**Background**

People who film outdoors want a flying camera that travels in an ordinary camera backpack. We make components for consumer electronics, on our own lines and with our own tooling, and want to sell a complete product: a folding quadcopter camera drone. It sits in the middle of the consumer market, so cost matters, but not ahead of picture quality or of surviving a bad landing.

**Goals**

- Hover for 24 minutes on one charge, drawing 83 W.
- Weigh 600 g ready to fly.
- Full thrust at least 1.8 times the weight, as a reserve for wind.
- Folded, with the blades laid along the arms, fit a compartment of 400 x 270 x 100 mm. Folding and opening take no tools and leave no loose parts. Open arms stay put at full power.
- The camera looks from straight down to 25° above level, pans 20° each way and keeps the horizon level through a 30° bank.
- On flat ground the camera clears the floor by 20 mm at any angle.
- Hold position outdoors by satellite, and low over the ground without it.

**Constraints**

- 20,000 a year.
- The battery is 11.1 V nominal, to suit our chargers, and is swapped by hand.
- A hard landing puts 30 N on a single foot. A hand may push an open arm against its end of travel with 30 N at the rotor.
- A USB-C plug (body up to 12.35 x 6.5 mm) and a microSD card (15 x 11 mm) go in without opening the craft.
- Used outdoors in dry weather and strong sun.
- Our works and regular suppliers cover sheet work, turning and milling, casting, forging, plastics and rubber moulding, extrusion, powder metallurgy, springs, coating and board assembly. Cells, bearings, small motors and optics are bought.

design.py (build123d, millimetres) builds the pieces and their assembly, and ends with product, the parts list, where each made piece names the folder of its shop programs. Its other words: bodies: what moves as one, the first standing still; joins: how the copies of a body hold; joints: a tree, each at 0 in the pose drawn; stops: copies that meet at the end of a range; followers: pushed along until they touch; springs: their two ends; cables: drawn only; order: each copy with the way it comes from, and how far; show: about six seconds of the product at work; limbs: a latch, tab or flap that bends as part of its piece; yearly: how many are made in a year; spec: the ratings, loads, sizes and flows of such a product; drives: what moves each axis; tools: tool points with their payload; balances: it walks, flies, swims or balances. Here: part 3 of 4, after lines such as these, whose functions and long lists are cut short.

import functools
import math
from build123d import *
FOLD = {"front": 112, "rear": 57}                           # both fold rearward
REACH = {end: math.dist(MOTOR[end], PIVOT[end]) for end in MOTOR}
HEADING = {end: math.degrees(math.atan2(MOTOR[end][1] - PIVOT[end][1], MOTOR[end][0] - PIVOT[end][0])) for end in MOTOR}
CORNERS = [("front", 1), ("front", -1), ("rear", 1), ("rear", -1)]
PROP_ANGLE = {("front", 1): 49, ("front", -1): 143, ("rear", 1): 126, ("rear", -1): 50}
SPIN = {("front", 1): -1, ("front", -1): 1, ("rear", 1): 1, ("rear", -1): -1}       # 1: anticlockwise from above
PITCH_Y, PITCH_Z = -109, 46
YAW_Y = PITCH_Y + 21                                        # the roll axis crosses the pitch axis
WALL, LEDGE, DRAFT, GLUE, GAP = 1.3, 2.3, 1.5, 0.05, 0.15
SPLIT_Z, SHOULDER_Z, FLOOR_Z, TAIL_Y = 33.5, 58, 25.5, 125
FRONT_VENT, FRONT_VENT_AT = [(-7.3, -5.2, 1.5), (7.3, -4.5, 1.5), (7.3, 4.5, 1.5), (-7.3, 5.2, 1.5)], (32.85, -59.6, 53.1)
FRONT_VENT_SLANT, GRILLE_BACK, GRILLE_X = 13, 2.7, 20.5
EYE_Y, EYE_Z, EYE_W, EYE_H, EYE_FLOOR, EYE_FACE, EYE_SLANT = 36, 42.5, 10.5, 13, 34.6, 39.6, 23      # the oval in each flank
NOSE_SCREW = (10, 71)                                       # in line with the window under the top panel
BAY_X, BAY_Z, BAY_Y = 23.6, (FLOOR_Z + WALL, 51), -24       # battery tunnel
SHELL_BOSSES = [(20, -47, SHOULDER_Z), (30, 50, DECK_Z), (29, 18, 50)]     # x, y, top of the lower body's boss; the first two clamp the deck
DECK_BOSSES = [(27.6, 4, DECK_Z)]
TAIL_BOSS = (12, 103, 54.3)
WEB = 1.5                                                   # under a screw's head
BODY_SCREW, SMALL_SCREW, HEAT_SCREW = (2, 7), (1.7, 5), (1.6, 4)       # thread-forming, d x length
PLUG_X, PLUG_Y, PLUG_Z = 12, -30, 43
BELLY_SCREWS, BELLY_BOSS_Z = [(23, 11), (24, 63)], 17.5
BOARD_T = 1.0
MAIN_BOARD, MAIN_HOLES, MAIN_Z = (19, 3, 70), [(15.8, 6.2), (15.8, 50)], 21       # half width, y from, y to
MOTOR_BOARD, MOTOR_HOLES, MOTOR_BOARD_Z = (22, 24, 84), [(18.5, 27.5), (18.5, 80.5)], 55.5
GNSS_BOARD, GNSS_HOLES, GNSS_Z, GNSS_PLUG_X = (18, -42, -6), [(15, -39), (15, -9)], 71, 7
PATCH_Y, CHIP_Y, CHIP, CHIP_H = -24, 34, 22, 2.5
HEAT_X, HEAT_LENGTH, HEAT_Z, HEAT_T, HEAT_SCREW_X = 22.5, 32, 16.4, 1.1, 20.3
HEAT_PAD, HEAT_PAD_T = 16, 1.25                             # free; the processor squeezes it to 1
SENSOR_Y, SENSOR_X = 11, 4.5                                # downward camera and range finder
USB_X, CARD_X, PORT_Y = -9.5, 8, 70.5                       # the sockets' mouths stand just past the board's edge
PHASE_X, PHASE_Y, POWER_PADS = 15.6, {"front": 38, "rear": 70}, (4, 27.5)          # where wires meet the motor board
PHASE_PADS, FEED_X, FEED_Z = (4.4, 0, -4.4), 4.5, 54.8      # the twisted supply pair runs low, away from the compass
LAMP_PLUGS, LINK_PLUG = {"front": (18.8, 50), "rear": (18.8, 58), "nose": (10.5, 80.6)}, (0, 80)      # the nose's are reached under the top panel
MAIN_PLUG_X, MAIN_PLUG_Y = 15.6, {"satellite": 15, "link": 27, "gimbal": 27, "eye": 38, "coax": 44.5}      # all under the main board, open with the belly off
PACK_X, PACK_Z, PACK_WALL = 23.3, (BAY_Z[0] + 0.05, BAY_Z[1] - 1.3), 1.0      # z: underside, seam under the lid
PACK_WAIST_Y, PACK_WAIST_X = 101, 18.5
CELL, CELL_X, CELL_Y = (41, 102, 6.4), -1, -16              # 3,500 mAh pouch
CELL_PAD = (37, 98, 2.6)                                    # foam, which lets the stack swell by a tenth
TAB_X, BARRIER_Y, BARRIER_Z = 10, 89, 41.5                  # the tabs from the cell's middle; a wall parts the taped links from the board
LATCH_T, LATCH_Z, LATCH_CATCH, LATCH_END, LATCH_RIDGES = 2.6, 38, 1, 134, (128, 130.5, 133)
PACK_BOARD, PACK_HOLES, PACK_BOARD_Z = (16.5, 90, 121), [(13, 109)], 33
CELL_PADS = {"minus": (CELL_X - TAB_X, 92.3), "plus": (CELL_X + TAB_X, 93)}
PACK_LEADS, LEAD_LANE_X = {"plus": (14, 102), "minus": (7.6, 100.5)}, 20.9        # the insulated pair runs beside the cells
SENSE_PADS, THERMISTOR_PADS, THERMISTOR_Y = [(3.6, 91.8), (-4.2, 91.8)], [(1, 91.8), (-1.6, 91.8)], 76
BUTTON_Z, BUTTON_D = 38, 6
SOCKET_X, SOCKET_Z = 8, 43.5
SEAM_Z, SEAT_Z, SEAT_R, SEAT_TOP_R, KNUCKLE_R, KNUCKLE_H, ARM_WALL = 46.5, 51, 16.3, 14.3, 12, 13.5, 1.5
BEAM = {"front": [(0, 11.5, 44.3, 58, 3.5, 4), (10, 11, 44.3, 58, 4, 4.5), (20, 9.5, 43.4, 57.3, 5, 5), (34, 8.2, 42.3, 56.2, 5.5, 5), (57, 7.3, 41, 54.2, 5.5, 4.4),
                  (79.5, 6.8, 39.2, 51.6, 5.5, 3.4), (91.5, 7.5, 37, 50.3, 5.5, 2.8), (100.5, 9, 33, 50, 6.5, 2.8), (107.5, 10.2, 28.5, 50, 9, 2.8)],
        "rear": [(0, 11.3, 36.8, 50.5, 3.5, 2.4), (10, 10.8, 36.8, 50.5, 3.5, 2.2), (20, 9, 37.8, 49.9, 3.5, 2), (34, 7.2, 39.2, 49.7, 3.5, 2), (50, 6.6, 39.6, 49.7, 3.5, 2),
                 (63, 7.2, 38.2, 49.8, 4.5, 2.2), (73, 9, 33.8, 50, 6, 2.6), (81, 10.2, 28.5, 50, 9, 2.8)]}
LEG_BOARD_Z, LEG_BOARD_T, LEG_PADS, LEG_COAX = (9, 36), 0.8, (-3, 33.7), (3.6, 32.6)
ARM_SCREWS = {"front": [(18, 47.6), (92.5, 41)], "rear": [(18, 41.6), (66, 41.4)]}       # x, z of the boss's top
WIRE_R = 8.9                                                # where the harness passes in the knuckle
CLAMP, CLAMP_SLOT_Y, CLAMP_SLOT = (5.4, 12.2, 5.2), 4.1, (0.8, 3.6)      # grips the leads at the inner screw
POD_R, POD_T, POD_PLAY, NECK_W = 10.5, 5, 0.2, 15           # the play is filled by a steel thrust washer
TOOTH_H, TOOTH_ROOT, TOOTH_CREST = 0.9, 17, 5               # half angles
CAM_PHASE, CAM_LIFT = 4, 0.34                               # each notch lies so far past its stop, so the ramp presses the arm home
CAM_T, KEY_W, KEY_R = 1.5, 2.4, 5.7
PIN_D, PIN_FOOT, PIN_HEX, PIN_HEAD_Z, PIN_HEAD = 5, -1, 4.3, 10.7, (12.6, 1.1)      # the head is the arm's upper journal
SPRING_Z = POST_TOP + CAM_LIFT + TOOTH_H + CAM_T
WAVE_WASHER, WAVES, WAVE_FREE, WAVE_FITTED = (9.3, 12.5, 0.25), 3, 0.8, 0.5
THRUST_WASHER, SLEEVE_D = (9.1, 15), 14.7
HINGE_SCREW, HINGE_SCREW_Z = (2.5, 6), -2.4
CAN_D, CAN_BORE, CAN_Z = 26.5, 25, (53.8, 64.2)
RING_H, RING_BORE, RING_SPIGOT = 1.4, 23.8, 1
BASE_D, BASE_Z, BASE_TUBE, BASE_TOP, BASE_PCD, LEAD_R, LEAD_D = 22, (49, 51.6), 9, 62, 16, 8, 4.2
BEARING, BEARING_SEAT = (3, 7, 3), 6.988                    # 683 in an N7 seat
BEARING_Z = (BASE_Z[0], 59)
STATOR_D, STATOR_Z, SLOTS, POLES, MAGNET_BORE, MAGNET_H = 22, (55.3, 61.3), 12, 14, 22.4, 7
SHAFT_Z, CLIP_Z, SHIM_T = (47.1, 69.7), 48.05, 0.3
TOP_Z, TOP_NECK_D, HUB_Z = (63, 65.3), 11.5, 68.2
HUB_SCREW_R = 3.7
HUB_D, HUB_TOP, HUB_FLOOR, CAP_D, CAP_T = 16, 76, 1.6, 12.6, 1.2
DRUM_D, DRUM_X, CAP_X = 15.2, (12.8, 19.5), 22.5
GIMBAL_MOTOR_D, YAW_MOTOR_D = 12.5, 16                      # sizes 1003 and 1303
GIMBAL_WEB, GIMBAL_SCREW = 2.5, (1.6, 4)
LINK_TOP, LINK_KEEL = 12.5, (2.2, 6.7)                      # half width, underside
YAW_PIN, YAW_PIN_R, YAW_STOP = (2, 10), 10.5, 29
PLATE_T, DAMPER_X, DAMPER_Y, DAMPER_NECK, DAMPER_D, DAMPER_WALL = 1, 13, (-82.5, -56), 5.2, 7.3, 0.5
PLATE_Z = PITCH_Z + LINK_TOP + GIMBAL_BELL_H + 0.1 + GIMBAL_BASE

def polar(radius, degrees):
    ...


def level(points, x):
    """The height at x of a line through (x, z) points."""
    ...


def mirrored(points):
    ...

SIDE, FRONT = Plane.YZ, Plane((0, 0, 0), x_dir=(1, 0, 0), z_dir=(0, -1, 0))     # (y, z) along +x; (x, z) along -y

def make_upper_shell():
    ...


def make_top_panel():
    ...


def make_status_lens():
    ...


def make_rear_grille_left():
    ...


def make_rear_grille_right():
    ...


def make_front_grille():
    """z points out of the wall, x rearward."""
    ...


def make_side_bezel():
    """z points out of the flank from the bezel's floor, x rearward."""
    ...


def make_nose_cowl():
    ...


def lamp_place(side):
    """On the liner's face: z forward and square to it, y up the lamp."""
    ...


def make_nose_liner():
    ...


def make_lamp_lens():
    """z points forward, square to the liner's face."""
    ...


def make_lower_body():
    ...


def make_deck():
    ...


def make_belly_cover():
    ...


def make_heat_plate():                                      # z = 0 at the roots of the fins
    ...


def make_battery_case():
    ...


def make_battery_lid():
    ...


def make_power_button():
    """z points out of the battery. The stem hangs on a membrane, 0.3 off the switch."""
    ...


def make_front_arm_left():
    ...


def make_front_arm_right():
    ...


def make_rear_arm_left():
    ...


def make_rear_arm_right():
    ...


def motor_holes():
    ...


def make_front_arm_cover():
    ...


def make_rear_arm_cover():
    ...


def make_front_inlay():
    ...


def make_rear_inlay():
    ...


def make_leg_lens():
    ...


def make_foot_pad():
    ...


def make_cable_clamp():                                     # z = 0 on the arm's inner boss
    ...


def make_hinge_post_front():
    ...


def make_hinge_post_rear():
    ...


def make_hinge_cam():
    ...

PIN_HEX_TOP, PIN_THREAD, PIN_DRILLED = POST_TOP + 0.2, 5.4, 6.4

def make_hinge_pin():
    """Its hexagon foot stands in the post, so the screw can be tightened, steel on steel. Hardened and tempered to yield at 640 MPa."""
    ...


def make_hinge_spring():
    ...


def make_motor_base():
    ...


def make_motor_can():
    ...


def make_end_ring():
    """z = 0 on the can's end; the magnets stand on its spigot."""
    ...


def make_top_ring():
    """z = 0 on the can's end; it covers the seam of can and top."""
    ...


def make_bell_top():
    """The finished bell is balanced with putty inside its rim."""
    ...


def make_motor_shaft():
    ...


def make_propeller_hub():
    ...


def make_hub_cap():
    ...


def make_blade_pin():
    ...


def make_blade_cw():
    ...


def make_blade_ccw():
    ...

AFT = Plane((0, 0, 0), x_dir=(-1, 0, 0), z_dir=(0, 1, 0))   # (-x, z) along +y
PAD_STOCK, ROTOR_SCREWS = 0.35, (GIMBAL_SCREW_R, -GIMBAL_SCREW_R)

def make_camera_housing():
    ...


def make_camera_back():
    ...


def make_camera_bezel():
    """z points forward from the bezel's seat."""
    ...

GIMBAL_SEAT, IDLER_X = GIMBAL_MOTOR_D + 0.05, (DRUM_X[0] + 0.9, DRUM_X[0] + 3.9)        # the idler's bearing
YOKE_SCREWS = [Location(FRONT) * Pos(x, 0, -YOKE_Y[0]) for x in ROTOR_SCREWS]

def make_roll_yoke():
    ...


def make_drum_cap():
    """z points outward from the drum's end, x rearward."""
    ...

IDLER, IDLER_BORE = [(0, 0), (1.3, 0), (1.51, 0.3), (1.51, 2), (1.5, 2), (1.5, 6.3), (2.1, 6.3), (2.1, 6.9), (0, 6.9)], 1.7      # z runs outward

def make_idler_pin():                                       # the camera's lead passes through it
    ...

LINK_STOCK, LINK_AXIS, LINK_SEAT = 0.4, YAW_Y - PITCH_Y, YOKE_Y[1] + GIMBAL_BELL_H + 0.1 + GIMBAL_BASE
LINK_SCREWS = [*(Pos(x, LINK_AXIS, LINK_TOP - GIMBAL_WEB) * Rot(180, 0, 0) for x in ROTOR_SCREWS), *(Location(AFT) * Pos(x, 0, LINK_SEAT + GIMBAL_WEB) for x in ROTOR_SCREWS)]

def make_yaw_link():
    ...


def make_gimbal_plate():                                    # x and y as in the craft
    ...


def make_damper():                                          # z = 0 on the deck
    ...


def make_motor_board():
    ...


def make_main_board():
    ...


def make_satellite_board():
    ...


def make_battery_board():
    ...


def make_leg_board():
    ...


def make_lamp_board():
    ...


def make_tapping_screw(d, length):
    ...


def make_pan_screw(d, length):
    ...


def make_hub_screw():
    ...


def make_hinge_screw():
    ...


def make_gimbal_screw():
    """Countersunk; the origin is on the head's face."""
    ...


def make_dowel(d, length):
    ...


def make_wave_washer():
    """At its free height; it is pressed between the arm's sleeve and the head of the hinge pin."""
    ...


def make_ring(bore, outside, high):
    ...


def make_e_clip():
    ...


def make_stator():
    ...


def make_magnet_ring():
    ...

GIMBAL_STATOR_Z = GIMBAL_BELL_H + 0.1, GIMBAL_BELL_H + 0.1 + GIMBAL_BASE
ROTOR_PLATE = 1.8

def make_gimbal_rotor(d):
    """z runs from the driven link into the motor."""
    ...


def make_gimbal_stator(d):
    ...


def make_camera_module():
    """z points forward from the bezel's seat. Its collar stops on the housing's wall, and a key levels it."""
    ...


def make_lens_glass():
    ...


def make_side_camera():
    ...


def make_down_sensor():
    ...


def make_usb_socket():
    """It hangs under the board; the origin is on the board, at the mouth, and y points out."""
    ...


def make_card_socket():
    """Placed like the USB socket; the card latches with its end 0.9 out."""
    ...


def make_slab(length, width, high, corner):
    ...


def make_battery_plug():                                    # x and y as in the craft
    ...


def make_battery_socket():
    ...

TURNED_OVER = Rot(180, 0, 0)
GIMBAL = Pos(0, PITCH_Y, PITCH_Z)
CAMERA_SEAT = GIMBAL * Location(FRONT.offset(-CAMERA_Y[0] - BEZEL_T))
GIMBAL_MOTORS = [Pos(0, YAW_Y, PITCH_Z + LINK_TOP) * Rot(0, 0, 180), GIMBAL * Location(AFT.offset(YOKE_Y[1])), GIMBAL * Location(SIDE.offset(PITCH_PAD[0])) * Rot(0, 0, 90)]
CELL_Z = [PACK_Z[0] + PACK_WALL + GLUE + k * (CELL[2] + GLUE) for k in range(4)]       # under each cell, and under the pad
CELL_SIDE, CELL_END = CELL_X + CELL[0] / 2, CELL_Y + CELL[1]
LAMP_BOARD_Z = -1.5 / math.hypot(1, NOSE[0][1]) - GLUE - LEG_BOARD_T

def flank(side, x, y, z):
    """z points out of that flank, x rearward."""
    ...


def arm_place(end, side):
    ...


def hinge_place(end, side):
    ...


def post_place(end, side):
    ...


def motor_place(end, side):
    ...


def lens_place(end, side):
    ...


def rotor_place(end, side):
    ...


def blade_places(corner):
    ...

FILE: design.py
def from_below(points, web=WEB):
    return [Pos(x, y, z - web) * TURNED_OVER for x, y, z in mirrored(points)]


if __name__ == "__main__":
    front_cover, rear_cover, front_inlay, rear_inlay = make_front_arm_cover(), make_rear_arm_cover(), make_front_inlay(), make_rear_inlay()
    front_grille, side_bezel, side_camera, lamp_lens, lamp_board = make_front_grille(), make_side_bezel(), make_side_camera(), make_lamp_lens(), make_lamp_board()
    leg_lens, foot_pad, leg_board, front_post, rear_post = make_leg_lens(), make_foot_pad(), make_leg_board(), make_hinge_post_front(), make_hinge_post_rear()
    cam, hinge_pin, spring, hinge_screw, clamp = make_hinge_cam(), make_hinge_pin(), make_hinge_spring(), make_hinge_screw(), make_cable_clamp()
    base, stator, can, end_ring, magnets, bell_top, shaft = make_motor_base(), make_stator(), make_motor_can(), make_end_ring(), make_magnet_ring(), make_bell_top(), make_motor_shaft()
    inner_ring, outer_ring, shim, clip = make_ring(BEARING[0], 4.3, BEARING[2]), make_ring(4.7, *BEARING[1:]), make_ring(BEARING[0] + 0.1, 4.3, SHIM_T), make_e_clip()
    hub, hub_cap, blade_pin, blade_cw, blade_ccw, hub_screw = make_propeller_hub(), make_hub_cap(), make_blade_pin(), make_blade_cw(), make_blade_ccw(), make_hub_screw()
    gimbal_stator, gimbal_rotor, drum_cap, damper, cell = make_gimbal_stator(GIMBAL_MOTOR_D), make_gimbal_rotor(GIMBAL_MOTOR_D), make_drum_cap(), make_damper(), make_slab(*CELL, 2)
    body_screw, small_screw, short_screw = make_tapping_screw(*BODY_SCREW), make_tapping_screw(*SMALL_SCREW), make_tapping_screw(*HEAT_SCREW)
    motor_screw, yaw_screw, gimbal_screw = make_pan_screw(2, 4), make_pan_screw(1.6, 3), make_gimbal_screw()
    top_ring, wave_washer, thrust_washer = make_top_ring(), make_wave_washer(), make_ring(*THRUST_WASHER, POD_PLAY)
    idler_seat = GIMBAL * flank(-1, IDLER_X[0], 0, 0)
    assembly = Compound(children=[
        Location() * make_lower_body(),  # Lower body-1

        Location() * make_upper_shell(),  # Upper shell-1
        Location() * make_top_panel(),  # Top panel-1
        Location() * make_status_lens(),  # Status lens-1
        Location() * make_rear_grille_left(),  # Rear grille left-1
        Location() * make_rear_grille_right(),  # Rear grille right-1
        *[flank(side, *FRONT_VENT_AT) * Rot(0, -FRONT_VENT_SLANT, 0) * front_grille for side in (1, -1)],  # Front grille
        *[flank(side, EYE_FLOOR, EYE_Y, EYE_Z) * side_bezel for side in (1, -1)],  # Side bezel
        *[flank(side, EYE_FLOOR, EYE_Y, EYE_Z) * side_camera for side in (1, -1)],  # Side camera
        Location() * make_nose_cowl(),  # Nose cowl-1
        Location() * make_nose_liner(),  # Nose liner-1
        *[lamp_place(side) * lamp_lens for side in (1, -1)],  # Lamp lens
        *[lamp_place(side) * Pos(0, 0, LAMP_BOARD_Z) * lamp_board for side in (1, -1)],  # Lamp board
        *[Location(AFT) * Pos(x, z, -75.95) * small_screw for x, z in mirrored([NOSE_SCREW])],  # Nose screw
        Location() * make_deck(),  # Deck-1
        *[place * body_screw for place in from_below(DECK_BOSSES)],  # Deck screw
        *[place * body_screw for place in from_below([*SHELL_BOSSES, TAIL_BOSS])],  # Shell screw
        Location() * make_belly_cover(),  # Belly cover-1
        *[place * small_screw for place in from_below([(x, y, BELLY_BOSS_Z) for x, y in BELLY_SCREWS])],  # Belly screw
        Pos(0, 0, HEAT_Z) * make_heat_plate(),  # Heat plate-1
        *[Pos(x, CHIP_Y, HEAT_Z + HEAT_T) * short_screw for x in (HEAT_SCREW_X, -HEAT_SCREW_X)],  # Heat plate screw
        Pos(0, CHIP_Y, HEAT_Z + HEAT_T) * make_slab(HEAT_PAD, HEAT_PAD, HEAT_PAD_T, 0.5),  # Thermal pad-1
        Pos(0, 0, MAIN_Z) * make_main_board(),  # Main board-1
        Pos(0, CHIP_Y, MAIN_Z - CHIP_H) * make_slab(CHIP, CHIP, CHIP_H, 0.2),  # Video processor-1
        Pos(0, SENSOR_Y, MAIN_Z) * make_down_sensor(),  # Downward sensor-1
        Pos(USB_X, PORT_Y, MAIN_Z) * make_usb_socket(),  # USB socket-1
        Pos(CARD_X, PORT_Y, MAIN_Z) * make_card_socket(),  # Card socket-1
        *[place * small_screw for place in from_below([(x, y, MAIN_Z) for x, y in MAIN_HOLES], 0)],  # Main board screw
        Pos(0, 0, MOTOR_BOARD_Z) * make_motor_board(),  # Motor board-1
        *[Pos(x, y, MOTOR_BOARD_Z + BOARD_T) * small_screw for x, y in mirrored(MOTOR_HOLES)],  # Motor board screw
        Pos(0, 0, GNSS_Z) * make_satellite_board(),  # Satellite board-1
        Pos(0, PATCH_Y, GNSS_Z + BOARD_T) * make_slab(25, 25, 4, 2),  # Patch antenna-1
        *[Pos(x, y, GNSS_Z + BOARD_T) * small_screw for x, y in mirrored(GNSS_HOLES)],  # Satellite screw
        Pos(0, 0, PLUG_Z) * make_battery_plug(),  # Battery plug-1
        *[Pos(x, PLUG_Y, PLUG_Z + 1.2) * small_screw for x in (PLUG_X, -PLUG_X)],  # Plug screw
        Location() * make_battery_case(),  # Battery case-1
        Location() * make_battery_lid(),  # Battery lid-1
        *[Pos(CELL_X, CELL_Y + CELL[1] / 2, z) * cell for z in CELL_Z[:3]],  # Cell
        Pos(CELL_X, CELL_Y + CELL[1] / 2, CELL_Z[3]) * make_slab(*CELL_PAD, 2),  # Cell pad-1
        flank(1, CELL_SIDE + GLUE, THERMISTOR_Y, CELL_Z[1] + CELL[2] / 2) * make_slab(8, 3.6, 0.6, 1),  # Thermistor-1
        Pos(0, 0, SOCKET_Z) * make_battery_socket(),  # Battery socket-1
        Pos(0, 0, PACK_BOARD_Z) * make_battery_board(),  # Battery board-1
        *[Pos(x, y, PACK_BOARD_Z + BOARD_T) * small_screw for x, y in mirrored(PACK_HOLES)],  # Battery board screw
        Location(AFT) * Pos(0, BUTTON_Z, TAIL_Y - 0.17) * make_power_button(),  # Power button-1
        arm_place("front", 1) * make_front_arm_left(),  # Front arm left-1
        arm_place("front", -1) * make_front_arm_right(),  # Front arm right-1
        arm_place("rear", 1) * make_rear_arm_left(),  # Rear arm left-1
        arm_place("rear", -1) * make_rear_arm_right(),  # Rear arm right-1
        *[arm_place("front", side) * front_cover for side in (1, -1)],  # Front arm cover
        *[arm_place("rear", side) * rear_cover for side in (1, -1)],  # Rear arm cover
        *[arm_place("front", side) * front_inlay for side in (1, -1)],  # Front inlay
        *[arm_place("rear", side) * rear_inlay for side in (1, -1)],  # Rear inlay
        *[arm_place(end, side) * Pos(x, 0, z - WEB) * TURNED_OVER * small_screw for end, side in CORNERS for x, z in ARM_SCREWS[end]],  # Arm screw
        *[arm_place(end, side) * Pos(ARM_SCREWS[end][0][0], 0, ARM_SCREWS[end][0][1]) * clamp for end, side in CORNERS],  # Cable clamp
        *[lens_place(*corner) * leg_lens for corner in CORNERS],  # Leg lens
        *[lens_place(*corner) * Location(SIDE.offset(-LEG_BOARD_T / 2)) * leg_board for corner in CORNERS],  # Leg board
        *[motor_place(*corner) * foot_pad for corner in CORNERS],  # Foot pad
        *[post_place("front", side) * front_post for side in (1, -1)],  # Hinge post front
        *[post_place("rear", side) * rear_post for side in (1, -1)],  # Hinge post rear
        *[hinge_place(*corner) * Pos(0, 0, -POD_PLAY) * thrust_washer for corner in CORNERS],  # Thrust washer
        *[hinge_place(*corner) * Pos(0, 0, PIN_HEAD_Z - (WAVE_FITTED + WAVE_FREE) / 2) * wave_washer for corner in CORNERS],  # Wave washer
        *[hinge_place(*corner) * Pos(0, 0, SPRING_Z - CAM_T) * cam for corner in CORNERS],  # Hinge cam
        *[hinge_place(*corner) * Pos(0, 0, SPRING_Z) * spring for corner in CORNERS],  # Hinge spring
        *[post_place(*corner) * hinge_pin for corner in CORNERS],  # Hinge pin
        *[hinge_place(*corner) * Pos(0, 0, HINGE_SCREW_Z) * TURNED_OVER * hinge_screw for corner in CORNERS],  # Hinge screw
        *[motor_place(*corner) * base for corner in CORNERS],  # Motor base
        *[motor_place(*corner) * stator for corner in CORNERS],  # Stator
        *[motor_place(*corner) * Pos(x, y, BASE_Z[0] - ARM_WALL) * TURNED_OVER * motor_screw for corner in CORNERS for x, y in motor_holes()],  # Motor screw
        *[motor_place(*corner) * Pos(0, 0, z) * outer_ring for corner in CORNERS for z in BEARING_Z],  # Bearing outer
        *[motor_place(*corner) * Pos(0, 0, z) * inner_ring for corner in CORNERS for z in BEARING_Z],  # Bearing inner
        *[rotor_place(*corner) * shaft for corner in CORNERS],  # Motor shaft
        *[rotor_place(*corner) * Pos(0, 0, BEARING_Z[0] - SHIM_T) * shim for corner in CORNERS],  # Shim
        *[rotor_place(*corner) * Pos(0, 0, CLIP_Z + 0.025) * clip for corner in CORNERS],  # Shaft clip
        *[rotor_place(*corner) * can for corner in CORNERS],  # Motor can
        *[rotor_place(*corner) * Pos(0, 0, CAN_Z[0]) * TURNED_OVER * end_ring for corner in CORNERS],  # End ring
        *[rotor_place(*corner) * Pos(0, 0, CAN_Z[1]) * top_ring for corner in CORNERS],  # Top ring
        *[rotor_place(*corner) * Pos(0, 0, CAN_Z[0] + RING_SPIGOT) * magnets for corner in CORNERS],  # Magnet ring
        *[rotor_place(*corner) * bell_top for corner in CORNERS],  # Bell top
        *[rotor_place(*corner) * hub for corner in CORNERS],  # Propeller hub
        *[rotor_place(*corner) * Pos(0, y, HUB_Z + HUB_FLOOR) * hub_screw for corner in CORNERS for y in (HUB_SCREW_R, -HUB_SCREW_R)],  # Hub screw
        *[rotor_place(*corner) * hub_cap for corner in CORNERS],  # Hub cap
        *[place * blade_pin for corner in CORNERS for place in blade_places(corner)],  # Blade pin
        *[place * blade_cw for corner in CORNERS if SPIN[corner] < 0 for place in blade_places(corner)],  # Blade CW
        *[place * blade_ccw for corner in CORNERS if SPIN[corner] > 0 for place in blade_places(corner)],  # Blade CCW
        *[Pos(x, y, SHOULDER_Z + WALL) * damper for x in (DAMPER_X, -DAMPER_X) for y in DAMPER_Y],  # Damper
        Pos(0, 0, PLATE_Z) * make_gimbal_plate(),  # Gimbal plate-1
        *[Pos(x, YAW_Y, PLATE_Z + PLATE_T) * yaw_screw for x in ROTOR_SCREWS],  # Yaw screw
        GIMBAL_MOTORS[0] * make_gimbal_stator(YAW_MOTOR_D),  # Yaw stator-1
        GIMBAL_MOTORS[0] * make_gimbal_rotor(YAW_MOTOR_D),  # Yaw rotor-1
        *[place * gimbal_stator for place in GIMBAL_MOTORS[1:]],  # Gimbal stator
        *[place * gimbal_rotor for place in GIMBAL_MOTORS[1:]],  # Gimbal rotor
        GIMBAL * make_yaw_link(),  # Yaw link-1
        Pos(0, YAW_Y + YAW_PIN_R, PITCH_Z + LINK_TOP - GIMBAL_WEB - 0.3) * make_dowel(*YAW_PIN),  # Yaw stop pin-1
        *[GIMBAL * place * gimbal_screw for place in LINK_SCREWS + YOKE_SCREWS],  # Gimbal screw
        GIMBAL * make_roll_yoke(),  # Roll yoke-1
        *[GIMBAL * flank(side, DRUM_X[1], 0, 0) * drum_cap for side in (1, -1)],  # Drum cap
        idler_seat * outer_ring,  # Bearing outer-9
        idler_seat * inner_ring,  # Bearing inner-9
        idler_seat * Pos(0, 0, BEARING[2] - IDLER[5][1]) * make_idler_pin(),  # Idler pin-1
        GIMBAL * make_camera_housing(),  # Camera housing-1
        GIMBAL * make_camera_back(),  # Camera back-1
        CAMERA_SEAT * make_camera_module(),  # Camera module-1
        CAMERA_SEAT * make_camera_bezel(),  # Camera bezel-1
        CAMERA_SEAT * Pos(0, 0, 0.95) * make_lens_glass(),  # Lens glass-1
    ])


# ================================================================ product
ANODISED = "#17171a anodised"
LIGHT, DARK, BLACK, AMBER = "#d9d4cc paint", "#2b2b2d plastic", "#141415 plastic", "#ffa227 plastic"
MADE = {
    "Lower body": ("PA6-GF30", DARK), "Upper shell": ("PC-ABS", LIGHT), "Top panel": ("PC-ABS", "#2e2e30 plastic"), "Status lens": ("PC", AMBER),
    "Rear grille left": ("ASA", BLACK), "Rear grille right": ("ASA", BLACK), "Front grille": ("ASA", BLACK), "Side bezel": ("ASA", BLACK),
    "Nose cowl": ("PC-ABS", LIGHT), "Nose liner": ("PC-ABS", BLACK), "Lamp lens": ("PC", AMBER), "Deck": ("PA6-GF30", DARK), "Belly cover": ("PC-ABS", DARK),
    "Heat plate": ("aluminium 6063-T6", ANODISED), "Battery case": ("PC-ABS V0", DARK), "Battery lid": ("PC-ABS V0", DARK), "Power button": ("TPU", BLACK),
    "Front arm left": ("PA6-GF30", DARK), "Front arm right": ("PA6-GF30", DARK), "Rear arm left": ("PA6-GF30", DARK), "Rear arm right": ("PA6-GF30", DARK),
    "Front arm cover": ("PA6-GF30", "#39393c plastic"), "Rear arm cover": ("PA6-GF30", "#39393c plastic"), "Front inlay": ("PC-ABS", LIGHT), "Rear inlay": ("PC-ABS", LIGHT),
    "Leg lens": ("PC", "#ece8e1 plastic"), "Foot pad": ("TPU", DARK), "Cable clamp": ("TPU", BLACK),
    "Hinge post front": ("stainless steel 420", "stainless steel"), "Hinge post rear": ("stainless steel 420", "stainless steel"), "Hinge cam": ("stainless steel 420", "stainless steel"),
    "Hinge spring": ("spring steel", "blackened steel"), "Hinge pin": ("cold-heading steel 23MnB4+QT", "zinc steel"),
    "Motor base": ("aluminium 6061-T6", ANODISED), "Motor shaft": ("stainless steel 420", "stainless steel"), "Motor can": ("free-cutting steel 11SMnPb30", "#7a716a nickel"),
    "End ring": ("aluminium 6061-T6", "#e09a52 anodised"), "Top ring": ("aluminium 6061-T6", "#e09a52 anodised"), "Bell top": ("aluminium 6061-T6", ANODISED),
    "Propeller hub": ("PA6-GF30", DARK), "Hub cap": ("TPU", DARK), "Blade pin": ("cold-heading steel C10C", "blackened steel"),
    "Blade CW": ("PA6-GF30", "#343436 plastic"), "Blade CCW": ("PA6-GF30", "#343436 plastic"),
    "Damper": ("silicone", "black rubber"), "Gimbal plate": ("aluminium 5052-H32", ANODISED),
    "Yaw link": ("aluminium A380", "#202022 paint"), "Roll yoke": ("aluminium A380", "#202022 paint"),
    "Camera housing": ("aluminium A380", "#46464a paint"), "Camera back": ("aluminium A380", "#202022 paint"),
    "Drum cap": ("PC-ABS", DARK), "Camera bezel": ("PC-ABS", BLACK), "Idler pin": ("stainless steel 304", "stainless steel"),
    **{name + " board": ("FR4", "green") for name in ("Main", "Motor", "Satellite", "Battery", "Leg", "Lamp")}}
GIMBAL_MOTOR, YAW_MOTOR = (f"brushless gimbal motor {size} with bearings and Hall encoder, 5 V 0.6 A, {peak} mN m" for size, peak in ((1003, 6), (1303, 11)))
STATOR_THREADS, ROTOR_THREADS = ([{"male": False, "d": GIMBAL_SCREW[0], "pitch": 0.35, "from": [x, 0, z0], "to": [x, 0, z1]} for x in ROTOR_SCREWS]
                                 for z0, z1 in ((GIMBAL_STATOR_Z[1], GIMBAL_STATOR_Z[1] - 2.6), (0, ROTOR_PLATE)))
BOUGHT = {                                                  # the metric screws carry a locking patch
    **{name + " screw": {"bought": "TAPPING %gx%g" % SMALL_SCREW, "finish": "blackened steel"} for name in ("Nose", "Belly", "Main board", "Motor board", "Satellite", "Plug", "Battery board", "Arm")},
    **{name + " screw": {"bought": "TAPPING %gx%g" % BODY_SCREW, "finish": "blackened steel"} for name in ("Deck", "Shell")},
    "Heat plate screw": {"bought": "TAPPING %gx%g" % HEAT_SCREW}, "Hinge screw": {"bought": "ISO7380 M%gx%g" % HINGE_SCREW}, "Motor screw": {"bought": "ISO7045 M2x4"},
    "Hub screw": {"bought": "ISO4762 M2x5"}, "Yaw screw": {"bought": "ISO7045 M1.6x3"}, "Shaft clip": {"bought": "DIN6799 2.3"},
    "Bearing outer": {"bought": "BEARING 683"}, "Bearing inner": {"bought": "BEARING 683"},
    "Shim": {"bought": "shim washer 3 x 4.3 x 0.3", "material": "stainless steel 304", "grams": 0.02},
    "Stator": {"bought": "stator 2206 for a brushless motor, wound with 12 copper coils, 1300 rpm/V, 11.1 V 6 A", "finish": "copper", "grams": 11},
    "Magnet ring": {"bought": "NdFeB rotor magnet ring, 14 poles, 25 x 22.4 x 7", "finish": "nickel", "grams": 4},
    "Thrust washer": {"bought": "shim ring DIN 988 9 x 15 x 0.2", "material": "spring steel", "grams": 0.17},
    "Wave washer": {"bought": "wave spring washer 9.3 x 12.5 x 0.25, three waves, 55 N at a height of 0.5", "material": "spring steel", "finish": "blackened steel", "grams": 0.11, "flexible": True},
    "Gimbal screw": {"bought": "countersunk screw ISO 7046 M%g x %g" % GIMBAL_SCREW, "material": "stainless steel 304", "finish": "blackened steel", "grams": 0.07,
                     "threads": [{"male": True, "d": GIMBAL_SCREW[0], "pitch": 0.35, "from": [0, 0, -0.75], "to": [0, 0, -GIMBAL_SCREW[1]]}]},
    "Yaw stop pin": {"bought": "ISO2338 %gx%g" % YAW_PIN, "finish": "blackened steel"},
    "Gimbal stator": {"bought": GIMBAL_MOTOR, "finish": ANODISED, "grams": 2, "threads": STATOR_THREADS},
    "Gimbal rotor": {"bought": GIMBAL_MOTOR, "finish": "blackened steel", "grams": 1.6, "threads": ROTOR_THREADS},
    "Yaw stator": {"bought": YAW_MOTOR, "finish": ANODISED, "grams": 3.2, "threads": STATOR_THREADS},
    "Yaw rotor": {"bought": YAW_MOTOR, "finish": "blackened steel", "grams": 2.4, "threads": ROTOR_THREADS},
    "Camera module": {"bought": "4K camera module with lens, four MIPI lanes and SPI gyro, 3.3 V 0.8 W", "finish": "#101a1c plastic", "grams": 6},
    "Lens glass": {"bought": "coated cover glass 13 x 0.6", "material": "glass", "finish": "clear", "grams": 0.2},
    "Side camera": {"bought": "VGA wide-angle camera module 6 x 6, one MIPI lane, 3.3 V 0.1 W", "finish": BLACK, "grams": 0.4},
    "Downward sensor": {"bought": "optical flow camera and time-of-flight range sensor module, 3.3 V 0.2 W", "finish": BLACK, "grams": 1.2},
    "USB socket": {"bought": "USB-C socket for a board, 16 contacts, 8.9 x 7.3 x 3.2", "finish": "nickel", "grams": 0.6},
    "Card socket": {"bought": "microSD card socket for a board, push to latch and release, 14 x 15 x 1.9", "finish": "nickel", "grams": 0.7},
    "Video processor": {"bought": "shielded video and radio module 22 x 22: processor, memory and 2.4 GHz transceiver, 5 V 2.5 W", "finish": "nickel", "grams": 2.5},
    "Thermal pad": {"bought": "soft thermal pad 16 x 16 x 1.25", "material": "silicone", "finish": "#8fa6c4 plastic", "grams": 0.7},
    "Patch antenna": {"bought": "ceramic GNSS patch antenna 25 x 25 x 4", "finish": "#d8b79a plastic", "grams": 9},
    "Battery plug": {"bought": "blade battery connector, 6 poles, 2.5 pitch, 30 A, plug", "finish": BLACK, "grams": 2},
    "Battery socket": {"bought": "blade battery connector, 6 poles, 2.5 pitch, 30 A, socket", "finish": BLACK, "grams": 1.5},
    "Cell pad": {"bought": "self-adhesive foam pad 37 x 98 x 2.6", "material": "foam", "finish": BLACK, "grams": 0.4},
    "Thermistor": {"bought": "NTC film thermistor 10k with insulated leads", "finish": "#b8741a plastic", "grams": 0.05},
    "Cell": {"bought": "lithium polymer pouch cell 6441102, 3.7 V 3500 mAh 10C", "finish": "aluminium", "grams": 57}}
PIECES = {**{name: {"folder": name.lower().replace(" ", "_"), "material": material, "finish": finish} for name, (material, finish) in MADE.items()}, **BOUGHT}
PIECES["Blade pin"]["set"] = True
for piece, spots, d, pitch in (("Motor base", [(x, y, *BASE_Z) for x, y in motor_holes()], 2, 0.4), ("Hinge pin", [(0, 0, PIN_FOOT, PIN_FOOT + PIN_THREAD)], 2.5, 0.45),
                               ("Bell top", [(0, y, HUB_Z, TOP_Z[0]) for y in (HUB_SCREW_R, -HUB_SCREW_R)], 2, 0.4)):
    PIECES[piece]["threads"] = [{"male": False, "d": d, "pitch": pitch, "from": [x, y, z0], "to": [x, y, z1]} for x, y, z0, z1 in spots]

X, Y, Z, BELOW = [1, 0, 0], [0, 1, 0], [0, 0, 1], [0, 0, -1]
FORWARD = [0, -1, 0]
NAME = {(end, side): f"{end} {'left' if side > 0 else 'right'}" for end, side in CORNERS}


def copies(piece, count, corner=0):
    """The copies of a piece; with corner, those of that corner, which has count of them."""
    return [f"{piece}-{corner * count + k + 1}" for k in range(count)]


def put(what, way=None, travel=30):
    return {"put": [what] if isinstance(what, str) else what, **({"from": list(way), "travel": travel} if way else {})}


def spot(place, x=0.0, y=0.0, z=0.0):
    return [round(v, 3) for v in (place * Pos(x, y, z)).position]


def heading(place, x, y, z):
    return [round(v, 4) for v in (place * Pos(x, y, z)).position - place.position]


def parked(corner):
    """The rotor's turn that lays its blades along the arm."""
    end, side = corner
    return round((side * HEADING[end] - PROP_ANGLE[corner] + 90) % 180 - 90, 1) * SPIN[corner]


bodies, joins, joints, stops, followers, springs, drives, arm_steps, propeller_steps = {"airframe": ["Lower body-1"]}, [], [], [], [], [], [], [], []
for k, corner in enumerate(CORNERS):
    end, side = corner
    name, own = NAME[corner], lambda piece: f"{piece}-{k + 1}"
    arm_copy, cover, inlay_copy = f"{end.title()} arm {name.split()[1]}-1", f"{end.title()} arm cover-{k % 2 + 1}", f"{end.title()} inlay-{k % 2 + 1}"
    post_copy, blades = f"Hinge post {end}-{k % 2 + 1}", copies("Blade CCW" if SPIN[corner] > 0 else "Blade CW", 2, k // 2)
    outers, inners, pins = (copies(piece, 2, k) for piece in ("Bearing outer", "Bearing inner", "Blade pin"))
    rings = [own("End ring"), own("Top ring")]
    hinge, rotor = hinge_place(*corner), rotor_place(*corner)
    bodies[name + " arm"] = [arm_copy, cover, inlay_copy, *map(own, ("Leg lens", "Leg board", "Foot pad", "Cable clamp", "Motor base", "Stator")), *outers, *copies("Arm screw", 2, k), *copies("Motor screw", 4, k)]
    bodies[name + " cam"] = [own("Hinge cam")]
    bodies[name + " rotor"] = [*map(own, ("Motor shaft", "Shim", "Shaft clip", "Motor can", "Magnet ring", "Bell top", "Propeller hub", "Hub cap")), *inners, *rings, *pins, *copies("Hub screw", 2, k)]
    joins += [[inlay_copy, cover, "glue"], [own("Leg lens"), arm_copy, "glue"], [own("Leg board"), arm_copy, "glue"], [own("Foot pad"), arm_copy, "snap"], [own("Cable clamp"), cover, "press"],
              [cover, arm_copy, "glue"],                    # toughened epoxy (3M DP420) on the lips and all round the seam, plasma-treated; the screws clamp it and keep it from peeling
              [own("Stator"), own("Motor base"), "glue"], *([ring, own("Motor base"), "press"] for ring in outers),
              *([ring, own("Motor shaft"), "glue"] for ring in inners),         # a slip fit with retaining compound (Loctite 648) against creep; clip and picked shim carry the thrust
              [own("Magnet ring"), own("Motor can"), "glue"], *([ring, own("Motor can"), "glue"] for ring in rings), [own("Bell top"), own("Motor can"), "press"], [post_copy, "Lower body-1", "press"],
              [own("Motor shaft"), own("Bell top"), "press"], [own("Shaft clip"), own("Motor shaft"), "snap"], [own("Hub cap"), own("Propeller hub"), "snap"],
              *([pin, own("Propeller hub"), "stake"] for pin in pins)]
    # folded in the hand: the blades are first laid along the arms, and the rear arms go before the front ones; folded, the craft lies on its belly
    clear = lambda c: {NAME[c] + " spin": parked(c)}
    first = clear(corner) if end == "rear" else {**clear(("rear", side)), **clear(corner), NAME["rear", side] + " fold": FOLD["rear"]}
    joints += [{"name": name + " fold", "type": "hinge", "on": "airframe", "moves": name + " arm", "at": spot(hinge, z=1), "axis": [0, 0, side], "range": [0, FOLD[end]],
                "after": first, "lifted": True, "holds_by": [own("Hinge cam"), post_copy]},
               {"name": name + " detent", "type": "slide", "on": name + " arm", "moves": name + " cam", "at": spot(hinge, z=SPRING_Z), "axis": Z, "range": [-CAM_LIFT, TOOTH_H]},
               {"name": name + " spin", "type": "hinge", "on": name + " arm", "moves": name + " rotor", "at": spot(rotor, z=STATOR_Z[0]), "axis": [0, 0, SPIN[corner]]}]
    for n, (copy, place) in enumerate(zip(blades, blade_places(corner)), 1):
        bodies[f"{name} blade {n}"] = [copy]
        joints.append({"name": f"{name} blade pivot {n}", "type": "hinge", "on": name + " rotor", "moves": f"{name} blade {n}", "at": spot(place), "axis": Z, "range": [-90, 90], "holds_by": "load"})
    stops += [{"joint": name + " fold", "at": angle, "between": [arm_copy, "Lower body-1"]} for angle in (0, FOLD[end])]
    followers.append({"joint": name + " detent", "between": [own("Hinge cam"), post_copy], "toward": -1})
    springs.append({"copy": own("Hinge spring"), "from": [name + " cam", spot(hinge, z=SPRING_Z)], "to": ["airframe", spot(hinge, z=PIN_HEAD_Z)]})
    # 1300 rpm/V is 7.35 mN m/A. Hover: 1.6 N at 7,500 rpm, 19 mN m, 2.9 A. Peak: 3.4 N at 11,000 rpm, 41 mN m, 5.8 A, from 10 V
    drives.append({"joint": name + " spin", "by": [own("Stator"), own("Magnet ring")], "rated": 0.022, "peak": 0.041, "speed": 66000, "brake": False})
    arm_steps += [
        {"group": name + " bell", "steps": [put(own("Motor can")), put(rings[0], BELOW, 10), put(own("Magnet ring"), Z, 15), put(own("Bell top"), Z, 10), put(rings[1], Z, 10), put(own("Motor shaft"), Z)]},
        {"group": name + " motor", "steps": [put(own("Motor base")), put([outers[0], inners[0]], BELOW, 10), put([outers[1], inners[1]], Z, 10), put(own("Stator"), Z, 15), put(f"@{name} bell", Z),
                                             put(own("Shim"), BELOW, 5), put(own("Shaft clip"), heading(rotor, -1, 0, 0), 20)]},
        {"group": name + " cover", "steps": [put(cover), put(f"@{name} motor", Z, 20), put(copies("Motor screw", 4, k), BELOW, 15), put(inlay_copy, Z), put(own("Cable clamp"), BELOW, 15)]},
        {"group": name + " arm", "steps": [put(arm_copy), put(own("Foot pad"), BELOW, 10), put(own("Leg lens"), heading(lens_place(*corner), 1, 0, 0), 20), put(own("Leg board"), Z, 50),
                                           put(own("Hinge cam"), Z, 20), put(own("Hinge spring"), Z, 20), put(own("Wave washer"), Z, 20), put(own("Hinge pin"), Z, 20),
                                           put(f"@{name} cover", Z, 20), put(copies("Arm screw", 2, k), BELOW, 50)]},
        put(post_copy, BELOW), put(own("Thrust washer"), Z), put(f"@{name} arm", Z, 70), put(own("Hinge screw"), BELOW, 50)]
    propeller_steps += [
        {"group": name + " propeller", "steps": [put(own("Propeller hub")), *(put(copy, heading(place, 1, 0, 0), 15) for copy, place in zip(blades, blade_places(corner))), put(pins, Z, 10)]},
        put(f"@{name} propeller", Z, 20), put(copies("Hub screw", 2, k), Z, 20), put(own("Hub cap"), Z, 20)]

bodies.update({
    "yaw link": ["Yaw link-1", "Yaw rotor-1", "Gimbal stator-1", "Yaw stop pin-1", *copies("Gimbal screw", 4)],
    "roll yoke": ["Roll yoke-1", "Gimbal rotor-1", "Gimbal stator-2", "Bearing outer-9", *copies("Drum cap", 2), *copies("Gimbal screw", 2, 2)],
    "camera": ["Camera housing-1", "Camera back-1", "Camera module-1", "Camera bezel-1", "Lens glass-1", "Gimbal rotor-2", "Idler pin-1", "Bearing inner-9"],
    "battery": ["Battery case-1", "Battery lid-1", "Battery socket-1", "Battery board-1", "Power button-1", "Cell pad-1", "Thermistor-1", *copies("Cell", 3), *copies("Battery board screw", 2)]})
joins += [[a, b, "glue"] for a, b in (
    ("Top panel-1", "Upper shell-1"), ("Status lens-1", "Top panel-1"), ("Rear grille left-1", "Upper shell-1"), ("Rear grille right-1", "Upper shell-1"), ("Nose liner-1", "Nose cowl-1"),
    *((copy, "Lower body-1") for copy in copies("Front grille", 2)), *((copy, "Upper shell-1") for copy in copies("Side bezel", 2)), *zip(copies("Side camera", 2), copies("Side bezel", 2)),
    *((copy, "Nose liner-1") for copy in copies("Lamp lens", 2) + copies("Lamp board", 2)), ("Thermal pad-1", "Heat plate-1"),
    ("Cell-1", "Battery case-1"), ("Cell-2", "Cell-1"), ("Cell-3", "Cell-2"), ("Cell pad-1", "Cell-3"), ("Thermistor-1", "Cell-2"), ("Battery socket-1", "Battery case-1"), ("Power button-1", "Battery case-1"),
    ("Gimbal stator-2", "Roll yoke-1"), ("Gimbal rotor-2", "Camera housing-1"),        # both keyed and on shoulders; the camera is captive between motor and idler
    *((copy, "Roll yoke-1") for copy in copies("Drum cap", 2)), ("Camera module-1", "Camera housing-1"), ("Camera back-1", "Camera housing-1"),
    ("Camera bezel-1", "Camera housing-1"), ("Lens glass-1", "Camera bezel-1"))]
joins.append(["Battery lid-1", "Battery case-1", "weld"])
joins += [["Video processor-1", "Main board-1", "solder"], ["Downward sensor-1", "Main board-1", "solder"], ["USB socket-1", "Main board-1", "solder"], ["Card socket-1", "Main board-1", "solder"], ["Patch antenna-1", "Satellite board-1", "solder"],
          ["Bearing outer-9", "Roll yoke-1", "press"], ["Bearing inner-9", "Idler pin-1", "press"], ["Idler pin-1", "Camera housing-1", "press"], ["Yaw stop pin-1", "Yaw link-1", "press"],
          *([copy, plate, "snap"] for copy in copies("Damper", 4) for plate in ("Deck-1", "Gimbal plate-1"))]
LATCH_TURN = 5
joints += [
    {"name": "gimbal yaw", "type": "hinge", "on": "airframe", "moves": "yaw link", "at": spot(GIMBAL_MOTORS[0], z=2), "axis": Z, "range": [-25, 25]},
    {"name": "gimbal roll", "type": "hinge", "on": "yaw link", "moves": "roll yoke", "at": spot(GIMBAL_MOTORS[1], z=2), "axis": Y, "range": [-35, 35]},
    {"name": "gimbal pitch", "type": "hinge", "on": "roll yoke", "moves": "camera", "at": spot(GIMBAL), "axis": [-1, 0, 0], "range": [-90, 30]},
    {"name": "battery slide", "type": "slide", "on": "airframe", "moves": "battery", "at": [0, 50, sum(BAY_Z) / 2], "axis": Y, "range": [0, TAIL_Y - BAY_Y + 5], "comes_out": True,
     "after": {"left latch": LATCH_TURN, "right latch": LATCH_TURN}, "holds_by": ["Battery case-1", "Upper shell-1"]}]
stops.append({"joint": "battery slide", "at": 0, "between": ["Battery case-1", "Lower body-1"]})
# weight, air and ribbon ask 0.9 mN m of roll and pitch, and 3.3 of yaw in a bank of 25 degrees
drives += [{"joint": "gimbal yaw", "by": ["Yaw stator-1", "Yaw rotor-1"], "rated": 0.006, "peak": 0.011, "speed": 100, "brake": False},
           *({"joint": "gimbal " + axis, "by": [f"Gimbal stator-{n}", f"Gimbal rotor-{n}"], "rated": 0.003, "peak": 0.006, "speed": 100, "brake": False} for n, axis in enumerate(("roll", "pitch"), 1))]
limbs = [{"name": name + " latch", "of": "Battery case-1", "box": [[min(side * 19.5, side * 26), PACK_WAIST_Y + 2, LATCH_Z - 1], [max(side * 19.5, side * 26), LATCH_END + 1, PACK_Z[1]]],
          "at": [side * (PACK_X - LATCH_T / 2), PACK_WAIST_Y + 2, LATCH_Z + 5], "axis": [0, 0, side], "range": [0, LATCH_TURN]} for name, side in (("left", 1), ("right", -1))]
SIDES = [([side, 0, 0], [-side, 0, 0], n) for n, side in ((1, 1), (2, -1))]
order = [
    put("Lower body-1"), *(put(f"Front grille-{n}", out, 30) for out, _, n in SIDES), put("Battery plug-1", Z), put(copies("Plug screw", 2), Z), *arm_steps,
    {"group": "camera", "steps": [put("Camera housing-1"), put("Camera module-1", Y), put("Camera back-1", Y, 10), put("Camera bezel-1", FORWARD, 10), put("Lens glass-1", FORWARD, 10)]},
    {"group": "link", "steps": [put("Yaw link-1"), put("Yaw stop pin-1", Z, 10), put(["Yaw stator-1", "Yaw rotor-1"], Z, 15), put(copies("Gimbal screw", 2), BELOW, 25)]},
    {"group": "gimbal", "steps": [put("Roll yoke-1"), put(["Bearing outer-9", "Bearing inner-9"], [-1, 0, 0], 15), put(["Gimbal stator-1", "Gimbal rotor-1"], Y, 15),
                                  put(copies("Gimbal screw", 2, 2), FORWARD), put("@camera", FORWARD), put(["Gimbal stator-2", "Gimbal rotor-2"], X, 15), put("Idler pin-1", [-1, 0, 0], 15),
                                  *(put(f"Drum cap-{n}", out, 10) for out, _, n in SIDES), put("@link", Y, 20), put(copies("Gimbal screw", 2, 1), Y, 20),
                                  put("Gimbal plate-1", Z, 10), put(copies("Yaw screw", 2), Z, 10)]},
    {"group": "deck", "steps": [put("Deck-1"), put(copies("Damper", 4), Z, 15), put("@gimbal", Z, 40)]},
    put("@deck", Z, 60), put(copies("Deck screw", 2), BELOW, 50), put("Motor board-1", Z), put(copies("Motor board screw", 4), Z),
    {"group": "satellite", "steps": [put("Satellite board-1"), put("Patch antenna-1", Z, 10)]}, put("@satellite", Z), put(copies("Satellite screw", 4), Z),
    {"group": "nose", "steps": [put("Nose cowl-1"), put("Nose liner-1", Y), put(copies("Lamp lens", 2), FORWARD, 20), put(copies("Lamp board", 2), Y)]},
    {"group": "panel", "steps": [put("Top panel-1"), put("Status lens-1", BELOW, 20)]},
    *({"group": f"side eye {n}", "steps": [put(f"Side bezel-{n}"), put(f"Side camera-{n}", inward, 10)]} for _, inward, n in SIDES),

    {"group": "top", "steps": [put("Upper shell-1"), *({"put": [f"Rear grille {name}-1"], "path": [[-3.5 * side, 0, 0], [0, 0, -35]]} for name, side in (("left", 1), ("right", -1))),
                               put("@nose", FORWARD), put(copies("Nose screw", 2), Y, 150)]},
    put("@top", Z, 70), put(copies("Shell screw", 8), BELOW, 60),
    # the nose lamps are plugged through the open roof, and the side cameras' ribbons fed down through their ovals
    put("@panel", Z), *(put(f"@side eye {n}", out, 25) for out, _, n in SIDES),
    {"group": "main board", "steps": [put("Main board-1"), put(["Video processor-1", "Downward sensor-1", "USB socket-1", "Card socket-1"], BELOW, 10)]}, put("@main board", BELOW), put(copies("Main board screw", 4), BELOW),
    {"group": "belly", "steps": [put("Belly cover-1"), put("Heat plate-1", Z, 15), put(copies("Heat plate screw", 2), Z, 15), put("Thermal pad-1", Z, 15)]}, put("@belly", BELOW), put(copies("Belly screw", 4), BELOW),
    *propeller_steps,
    {"group": "cells", "steps": [put("Cell-1"), put("Cell-2", Z), put("Cell-3", Z), put("Cell pad-1", Z), put("Thermistor-1", X, 10)]},
    {"group": "battery", "steps": [put("Battery case-1"), {"put": ["Power button-1"], "path": [[0, -6, 0], [0, 0, 25]]}, put("Battery board-1", Z), put(copies("Battery board screw", 2), Z),
                                   put("@cells", Z), put("Battery socket-1", Z, 15), put("Battery lid-1", Z, 10)]},
    put("@battery", Y, 160)]


def cable(d, finish, *stretches):
    """A cable through stretches of (body, place, points)."""
    marks = [(body, Vector(spot(place, *point))) for body, place, points in stretches for point in points]
    ways = [((marks[min(k + 1, len(marks) - 1)][1] - at).normalized() if k < len(marks) - 1 else Vector()) + ((at - marks[k - 1][1]).normalized() if k else Vector()) for k, (_, at) in enumerate(marks)]
    return {"d": d, "finish": finish, "through": [[body, [round(v, 2) for v in at], [round(v, 3) for v in way.normalized()]] for (body, at), way in zip(marks, ways)]}


def inboard(side, *points):
    return "airframe", Location(), [(side * x, y, z) for x, y, z in points]


def along_arm(corner, lane, lift, start):
    """From start through the channel and round the hinge sleeve, on the forward (lane -1) or rearward side of the arm."""
    end, side = corner
    (near, boss), (far, _) = ARM_SCREWS[end]
    middle = lambda x: level([(row[0], (row[2] + row[3]) / 2) for row in BEAM[end]], x) + lift
    points = [*start, (far, 3.2 * lane, 44.6 + lift), ((near + far) / 2, 2.5 * lane, middle((near + far) / 2)),
              *((near + dx, CLAMP_SLOT_Y * lane, boss + CLAMP[2] - 2 + lift) for dx in (5, 2.5, -2.5))]
    if end == "front":
        turns = ((10, 48, 51, 1), (9.1, 90, 51, 1), (WIRE_R, 130, 51.5, 1), (WIRE_R - 0.2 + lift * 0.6, 163, 54.6, 0), (WIRE_R - 0.2 + lift * 0.8, 171, 59.5, 0))
        points += [(*polar(r, lane * a), z + lift * f) for r, a, z, f in turns]
    else:
        turns = ((10, 48), (9.1, 90), (WIRE_R, 122), (9.9, 152), (13.2, 169)) if lane > 0 else ((10, -48), (9.1, -90), (WIRE_R, -135), (WIRE_R, -178), (10.4, -193), (13.2, -197))
        points += [(*polar(r, a), 44.4 + lift if lane > 0 else 45.6) for r, a in turns]
    return NAME[corner] + " arm", arm_place(*corner), [(x, side * y, z) for x, y, z in points]


# Rails
#   VBAT  11.1 V, 7.5 A in hover, 24 A at the peak: three cells, a 30 A fuse, the pack's two pairs of transistors (they are the stop circuit), an insulated 16 AWG pair,
#         the blade connector, which mates one way up only, and a twisted 16 AWG pair to the motor board
#   5 V   3 A, step-down on the motor board: lamps, and through the link harness the main board, its video and radio module and its gimbal drivers
#   3.3 V 0.5 A from a regulator on the motor board; 3 A from a step-down on the main board: controller, cameras, sensors, card, satellite board
# Rotor motors: a gate driver and six 5 milliohm transistors each on the motor board, three coloured 24 AWG leads through the arm; a shunt senses the current, there is no encoder or brake
# Each arm's leads are clamped at its inner screw, loop freely past the hinge, and are staked with silicone where they enter the board
# Gimbal motors: an STSPIN233 each on the main board, 0.6 A on two cores a phase; they and their Hall encoders share the gimbal ribbon, which is 6 wide, its branches 2.5
# Camera and its gyro: a bundle of micro-coax through the idler pin to the main board. Side cameras: a ribbon each to the main board
# Leg and nose lamps: a pair each to the motor board. Front leg antennas: coax to the video and radio module
# Satellite receiver and compass: six cores to the main board. Downward sensor, inertial unit and barometer sit on the main board
cables, BOARD_TOP, PACK_TOP, RIBBON = [], MOTOR_BOARD_Z + BOARD_T, PACK_BOARD_Z + BOARD_T, "#b8741a plastic"
FLAT_PLUG_Z, SIDE_PLUG_Z = MAIN_Z - 1, MAIN_Z - 1.5         # where the leads meet the plugs under the main board
for corner in CORNERS:
    end, side = corner
    reach, phase_y, lamp_plug = REACH[end], PHASE_Y[end], (*LAMP_PLUGS[end], BOARD_TOP + 3)
    home = {"front": [(30, -30, 66), (25.5, -29, 70.5), (23, -16, 67.5), (23, 2, 61), (22.5, 20, 61.5)],
            "rear": [(28.2, 64, 43), (27.4, 72, 40.5), (27.4, 79, 43), (26.6, 75.5, 48.5), (26.2, 66, 52.6), (24.6, 61.5, 57.6), (20.5, 63.5, 60.6)]}[end]
    for n, (along, colour) in enumerate(zip(PHASE_PADS, ("black rubber", "grey rubber", "white rubber"))):      # the three phases
        x, y = polar(0.55, 120 * n)
        leads = along_arm(corner, 1, n - 1, [(reach - LEAD_R + x, y, STATOR_Z[0] - 1.7), (reach - LEAD_R + x, y, 50), (reach - LEAD_R + x, y, 47.2), (reach - LEAD_R - 4.5, 1.5 + y, 44.2 + x)])
        pad = (PHASE_X, phase_y - side * along)
        cables.append(cable(1.0, colour, leads, inboard(side, *((u + x, v, w + y) for u, v, w in home), (pad[0] + 1.8, pad[1] - 1, BOARD_TOP + 4), (*pad, BOARD_TOP))))
    off_board = lambda lift, y, z: (NAME[corner] + " arm", lens_place(*corner), [(LEG_BOARD_T / 2 + lift, y, z), (1.8, y, LEG_BOARD_Z[1] + 0.5), (0, y, LEG_BOARD_Z[1] + 2.5)])
    lamp = off_board(0, *LEG_PADS), along_arm(corner, -1, -0.7, [(reach - 5, -2, 40.5), (reach - 13, -2.5, 43.2)])
    if end == "front":
        cables.append(cable(1.1, "red rubber", *lamp, inboard(side, (31.5, -30, 65), (28, -33, 69.5), (25, -24, 72.5), (25.5, -4, 63), (25, 20, 62), (23.5, lamp_plug[1] - 7, 62), lamp_plug)))
        coax = off_board(1.3, *LEG_COAX), along_arm(corner, -1, 0.7, [(reach - 5, 0, 41.5), (reach - 13, -2.2, 44.6)])
        cables.append(cable(0.8, "grey rubber", *coax, inboard(side, (32.5, -31, 64), (30.5, -34, 67.5), (28.5, -24, 69), (29, 2, 59.5), (26, 16, 57), (26.3, 32, 50), (26.8, 41.5, 40), (26.8, 42, 25),
                                                              (22.5, 43.5, 20), (MAIN_PLUG_X, MAIN_PLUG_Y["coax"], MAIN_Z - 1.2))))
    else:
        cables.append(cable(1.1, "red rubber", *lamp, inboard(side, (29, 64.5, 46), (26, 70, 45), (25.6, 67, 48.6), (27, 59, 53), (23.5, 57.5, 60.5), lamp_plug)))
for side, pole, colour in ((1, "plus", "red rubber"), (-1, "minus", "black rubber")):
    twist = [(FEED_X + u, PLUG_Y + 8 + 4.5 * k, FEED_Z + v) for k in range(9) for u, v in [polar(side * 1.15, 45 * k)]]
    cables.append(cable(2.2, colour, inboard(1, (side * 1.25 + 2.5, PLUG_Y - 1, PLUG_Z + 6.5), (side * 1.2 + 3.3, PLUG_Y + 1.5, 53.4), *twist, (side * 3 + 1.5, 19, 59.5),
                                             (side * POWER_PADS[0], 24.5, 61), (side * POWER_PADS[0], POWER_PADS[1], BOARD_TOP))))
    cables.append(cable(1.0, "red rubber", ("airframe", lamp_place(side), [(0, 0, LAMP_BOARD_Z)]),
                        inboard(side, (23.6, -83, 62.5), (24.3, -70, 67), (25, -48, 70), (22, -30, 75), (20.5, 0, 73), (16, 24, 68.5), (9, 56, 64), (9.5, 72, 62),
                                (*LAMP_PLUGS["nose"], BOARD_TOP + 3))))
    eye_y = MAIN_PLUG_Y["eye"]
    cables.append(cable(0.3, RIBBON, inboard(side, (EYE_FLOOR - 3.5, EYE_Y, EYE_Z), (29.6, EYE_Y, 39), (29, eye_y - 1, 26), (25, eye_y, FLAT_PLUG_Z), (MAIN_PLUG_X + 1.2, eye_y, FLAT_PLUG_Z))))
    (x, y), z = PACK_LEADS[pole], 45.75 - side * 1.15
    lane = [(LEAD_LANE_X, v, z) for v in (CELL_END + 1, CELL_END - 4, CELL_Y + 8, CELL_Y + 2)]
    cables.append(cable(2.2, colour, ("battery", Location(), [(x, y, PACK_TOP), (x + 0.3, y - 0.6, PACK_TOP + 3.5), ((x + LEAD_LANE_X) / 2, y - 7, z - 1), *lane,
                                                              (LEAD_LANE_X - 2, CELL_Y - 2.8, z), (LEAD_LANE_X - 6.7, CELL_Y - 4.8, z), (SOCKET_X, CELL_Y - 4.8, z)])))
# the middle cell lies turned over, so each link joins two tabs that stand above each other; the links are taped, and each has a sense wire
TABS = [[(CELL_X + s * TAB_X, CELL_END, z + CELL[2] / 2) for s in (1, -1)] for z in CELL_Z[:3]]
for k, (pad_x, pad_y) in enumerate(SENSE_PADS):
    (x, y, low), (_, _, high) = TABS[k][k], TABS[k + 1][k]
    middle = (x, y + 1.8, (low + high) / 2)
    cables.append(cable(0.3, RIBBON, ("battery", Location(), [(x, y, low), (x, y + 1.3, low + 0.6), middle, (x, y + 1.3, high - 0.6), (x, y, high)])))
    cables.append(cable(0.6, "white rubber", ("battery", Location(), [middle, ((x + pad_x) / 2, y + 1.6, BARRIER_Z + 0.4), (pad_x, BARRIER_Y + 0.6, BARRIER_Z + 1.2),
                                                                      (pad_x, pad_y, PACK_TOP + 5), (pad_x, pad_y, PACK_TOP)])))
(x, y, z), pad_y = TABS[0][1], CELL_PADS["minus"][1]
cables.append(cable(0.3, "nickel", ("battery", Location(), [(x, y, z), (x, pad_y - 2, z), (x, pad_y - 0.4, z + 0.6), (x, pad_y, PACK_BOARD_Z)])))
(x, y, z), pad_y = TABS[2][0], CELL_PADS["plus"][1]
cables.append(cable(2.2, "red rubber", ("battery", Location(), [(x, y, z), (x, pad_y - 2, z - 2), (x, pad_y, z - 7), (x, pad_y, PACK_TOP)])))
for k, (x, y) in enumerate(THERMISTOR_PADS):
    z = CELL_Z[1] + CELL[2] / 2 + k - 0.5
    cables.append(cable(0.5, "black rubber", ("battery", Location(), [(CELL_SIDE + 0.5, THERMISTOR_Y + 4, z), (CELL_SIDE + 0.7, BARRIER_Y - 1, z), (15, y + 3.5, z + 0.5), (x + 3, y + 4, z + 0.5), (x, y + 0.5, z - 0.5), (x, y, PACK_TOP)])))
link_y, sky_y, ribbon_y = (MAIN_PLUG_Y[name] for name in ("link", "satellite", "gimbal"))
cables.append(cable(1.6, "black rubber", inboard(1, (MAIN_PLUG_X + 3, link_y, SIDE_PLUG_Z), (23, link_y + 0.5, SIDE_PLUG_Z + 0.3), (28.3, 29.2, 25.5), (28.5, 29.5, 46), (26.8, 35, 56.5), (19, 45, 64), (6, 58, 62.5),
                                                 (1, LINK_PLUG[1] - 11, 60), (0, LINK_PLUG[1] - 3, BOARD_TOP + 1.5))))
for lane, colour in ((-0.45, "red rubber"), (0.45, "grey rubber")):       # to the satellite board: supply pair and data
    points = [(MAIN_PLUG_X + 3, sky_y, SIDE_PLUG_Z), (23, sky_y + 2, SIDE_PLUG_Z), (26.5, 23, 21), (27.3, 25.5, 27.5), (27.5, 26, 47), (25.5, 21, 57), (16, 10, 65), (GNSS_PLUG_X + 1, 0, GNSS_Z - 1.7),
              (GNSS_PLUG_X, GNSS_BOARD[2], GNSS_Z - 1.5)]
    cables.append(cable(0.9, colour, inboard(1, *((x + lane, y, z) for x, y, z in points))))
trunk = inboard(-1, (MAIN_PLUG_X + 1.2, ribbon_y, FLAT_PLUG_Z), (24, ribbon_y, FLAT_PLUG_Z), (28.5, ribbon_y, 25.5), (28.5, ribbon_y, 49), (25, 21, 56.5), (12, 8, 56.5), (0, -5, 60.2), (0, -25, 60),
                (0, -52, 60.5), (0, -66, 62))
down = [inboard(1, (0, -71.5, 59)), ("yaw link", GIMBAL, [(0, 35.5, 5), (0, 31, -4), (0, 26.5, -8.2)])]
cables += [cable(0.3, RIBBON, trunk, *branch) for branch in (       # one ribbon with three ends: yaw motor, roll motor, pitch motor
    [inboard(1, (0, -72, PLATE_Z + 2), (0, YAW_Y + YAW_PIN_R, PLATE_Z + 2.6), (0, YAW_Y + YAW_MOTOR_D / 2 + 0.4, PLATE_Z + 1.4), (0, YAW_Y + YAW_MOTOR_D / 2 + 0.4, PLATE_Z))],
    [*down, ("yaw link", GIMBAL, [(0, 23.6, -8.3), (0, LINK_SEAT - 0.5, -GIMBAL_MOTOR_D / 2 - 0.8)])],
    [*down, ("yaw link", GIMBAL, [(2, 22, -10)]), ("roll yoke", GIMBAL, [(8, 19.5, -7), (12.5, 18.3, -1), (16, 16, 0), (17, 11.5, 0), (17.6, 9, 0), (17.6, GIMBAL_MOTOR_D / 2 + 0.8, 0)])])]
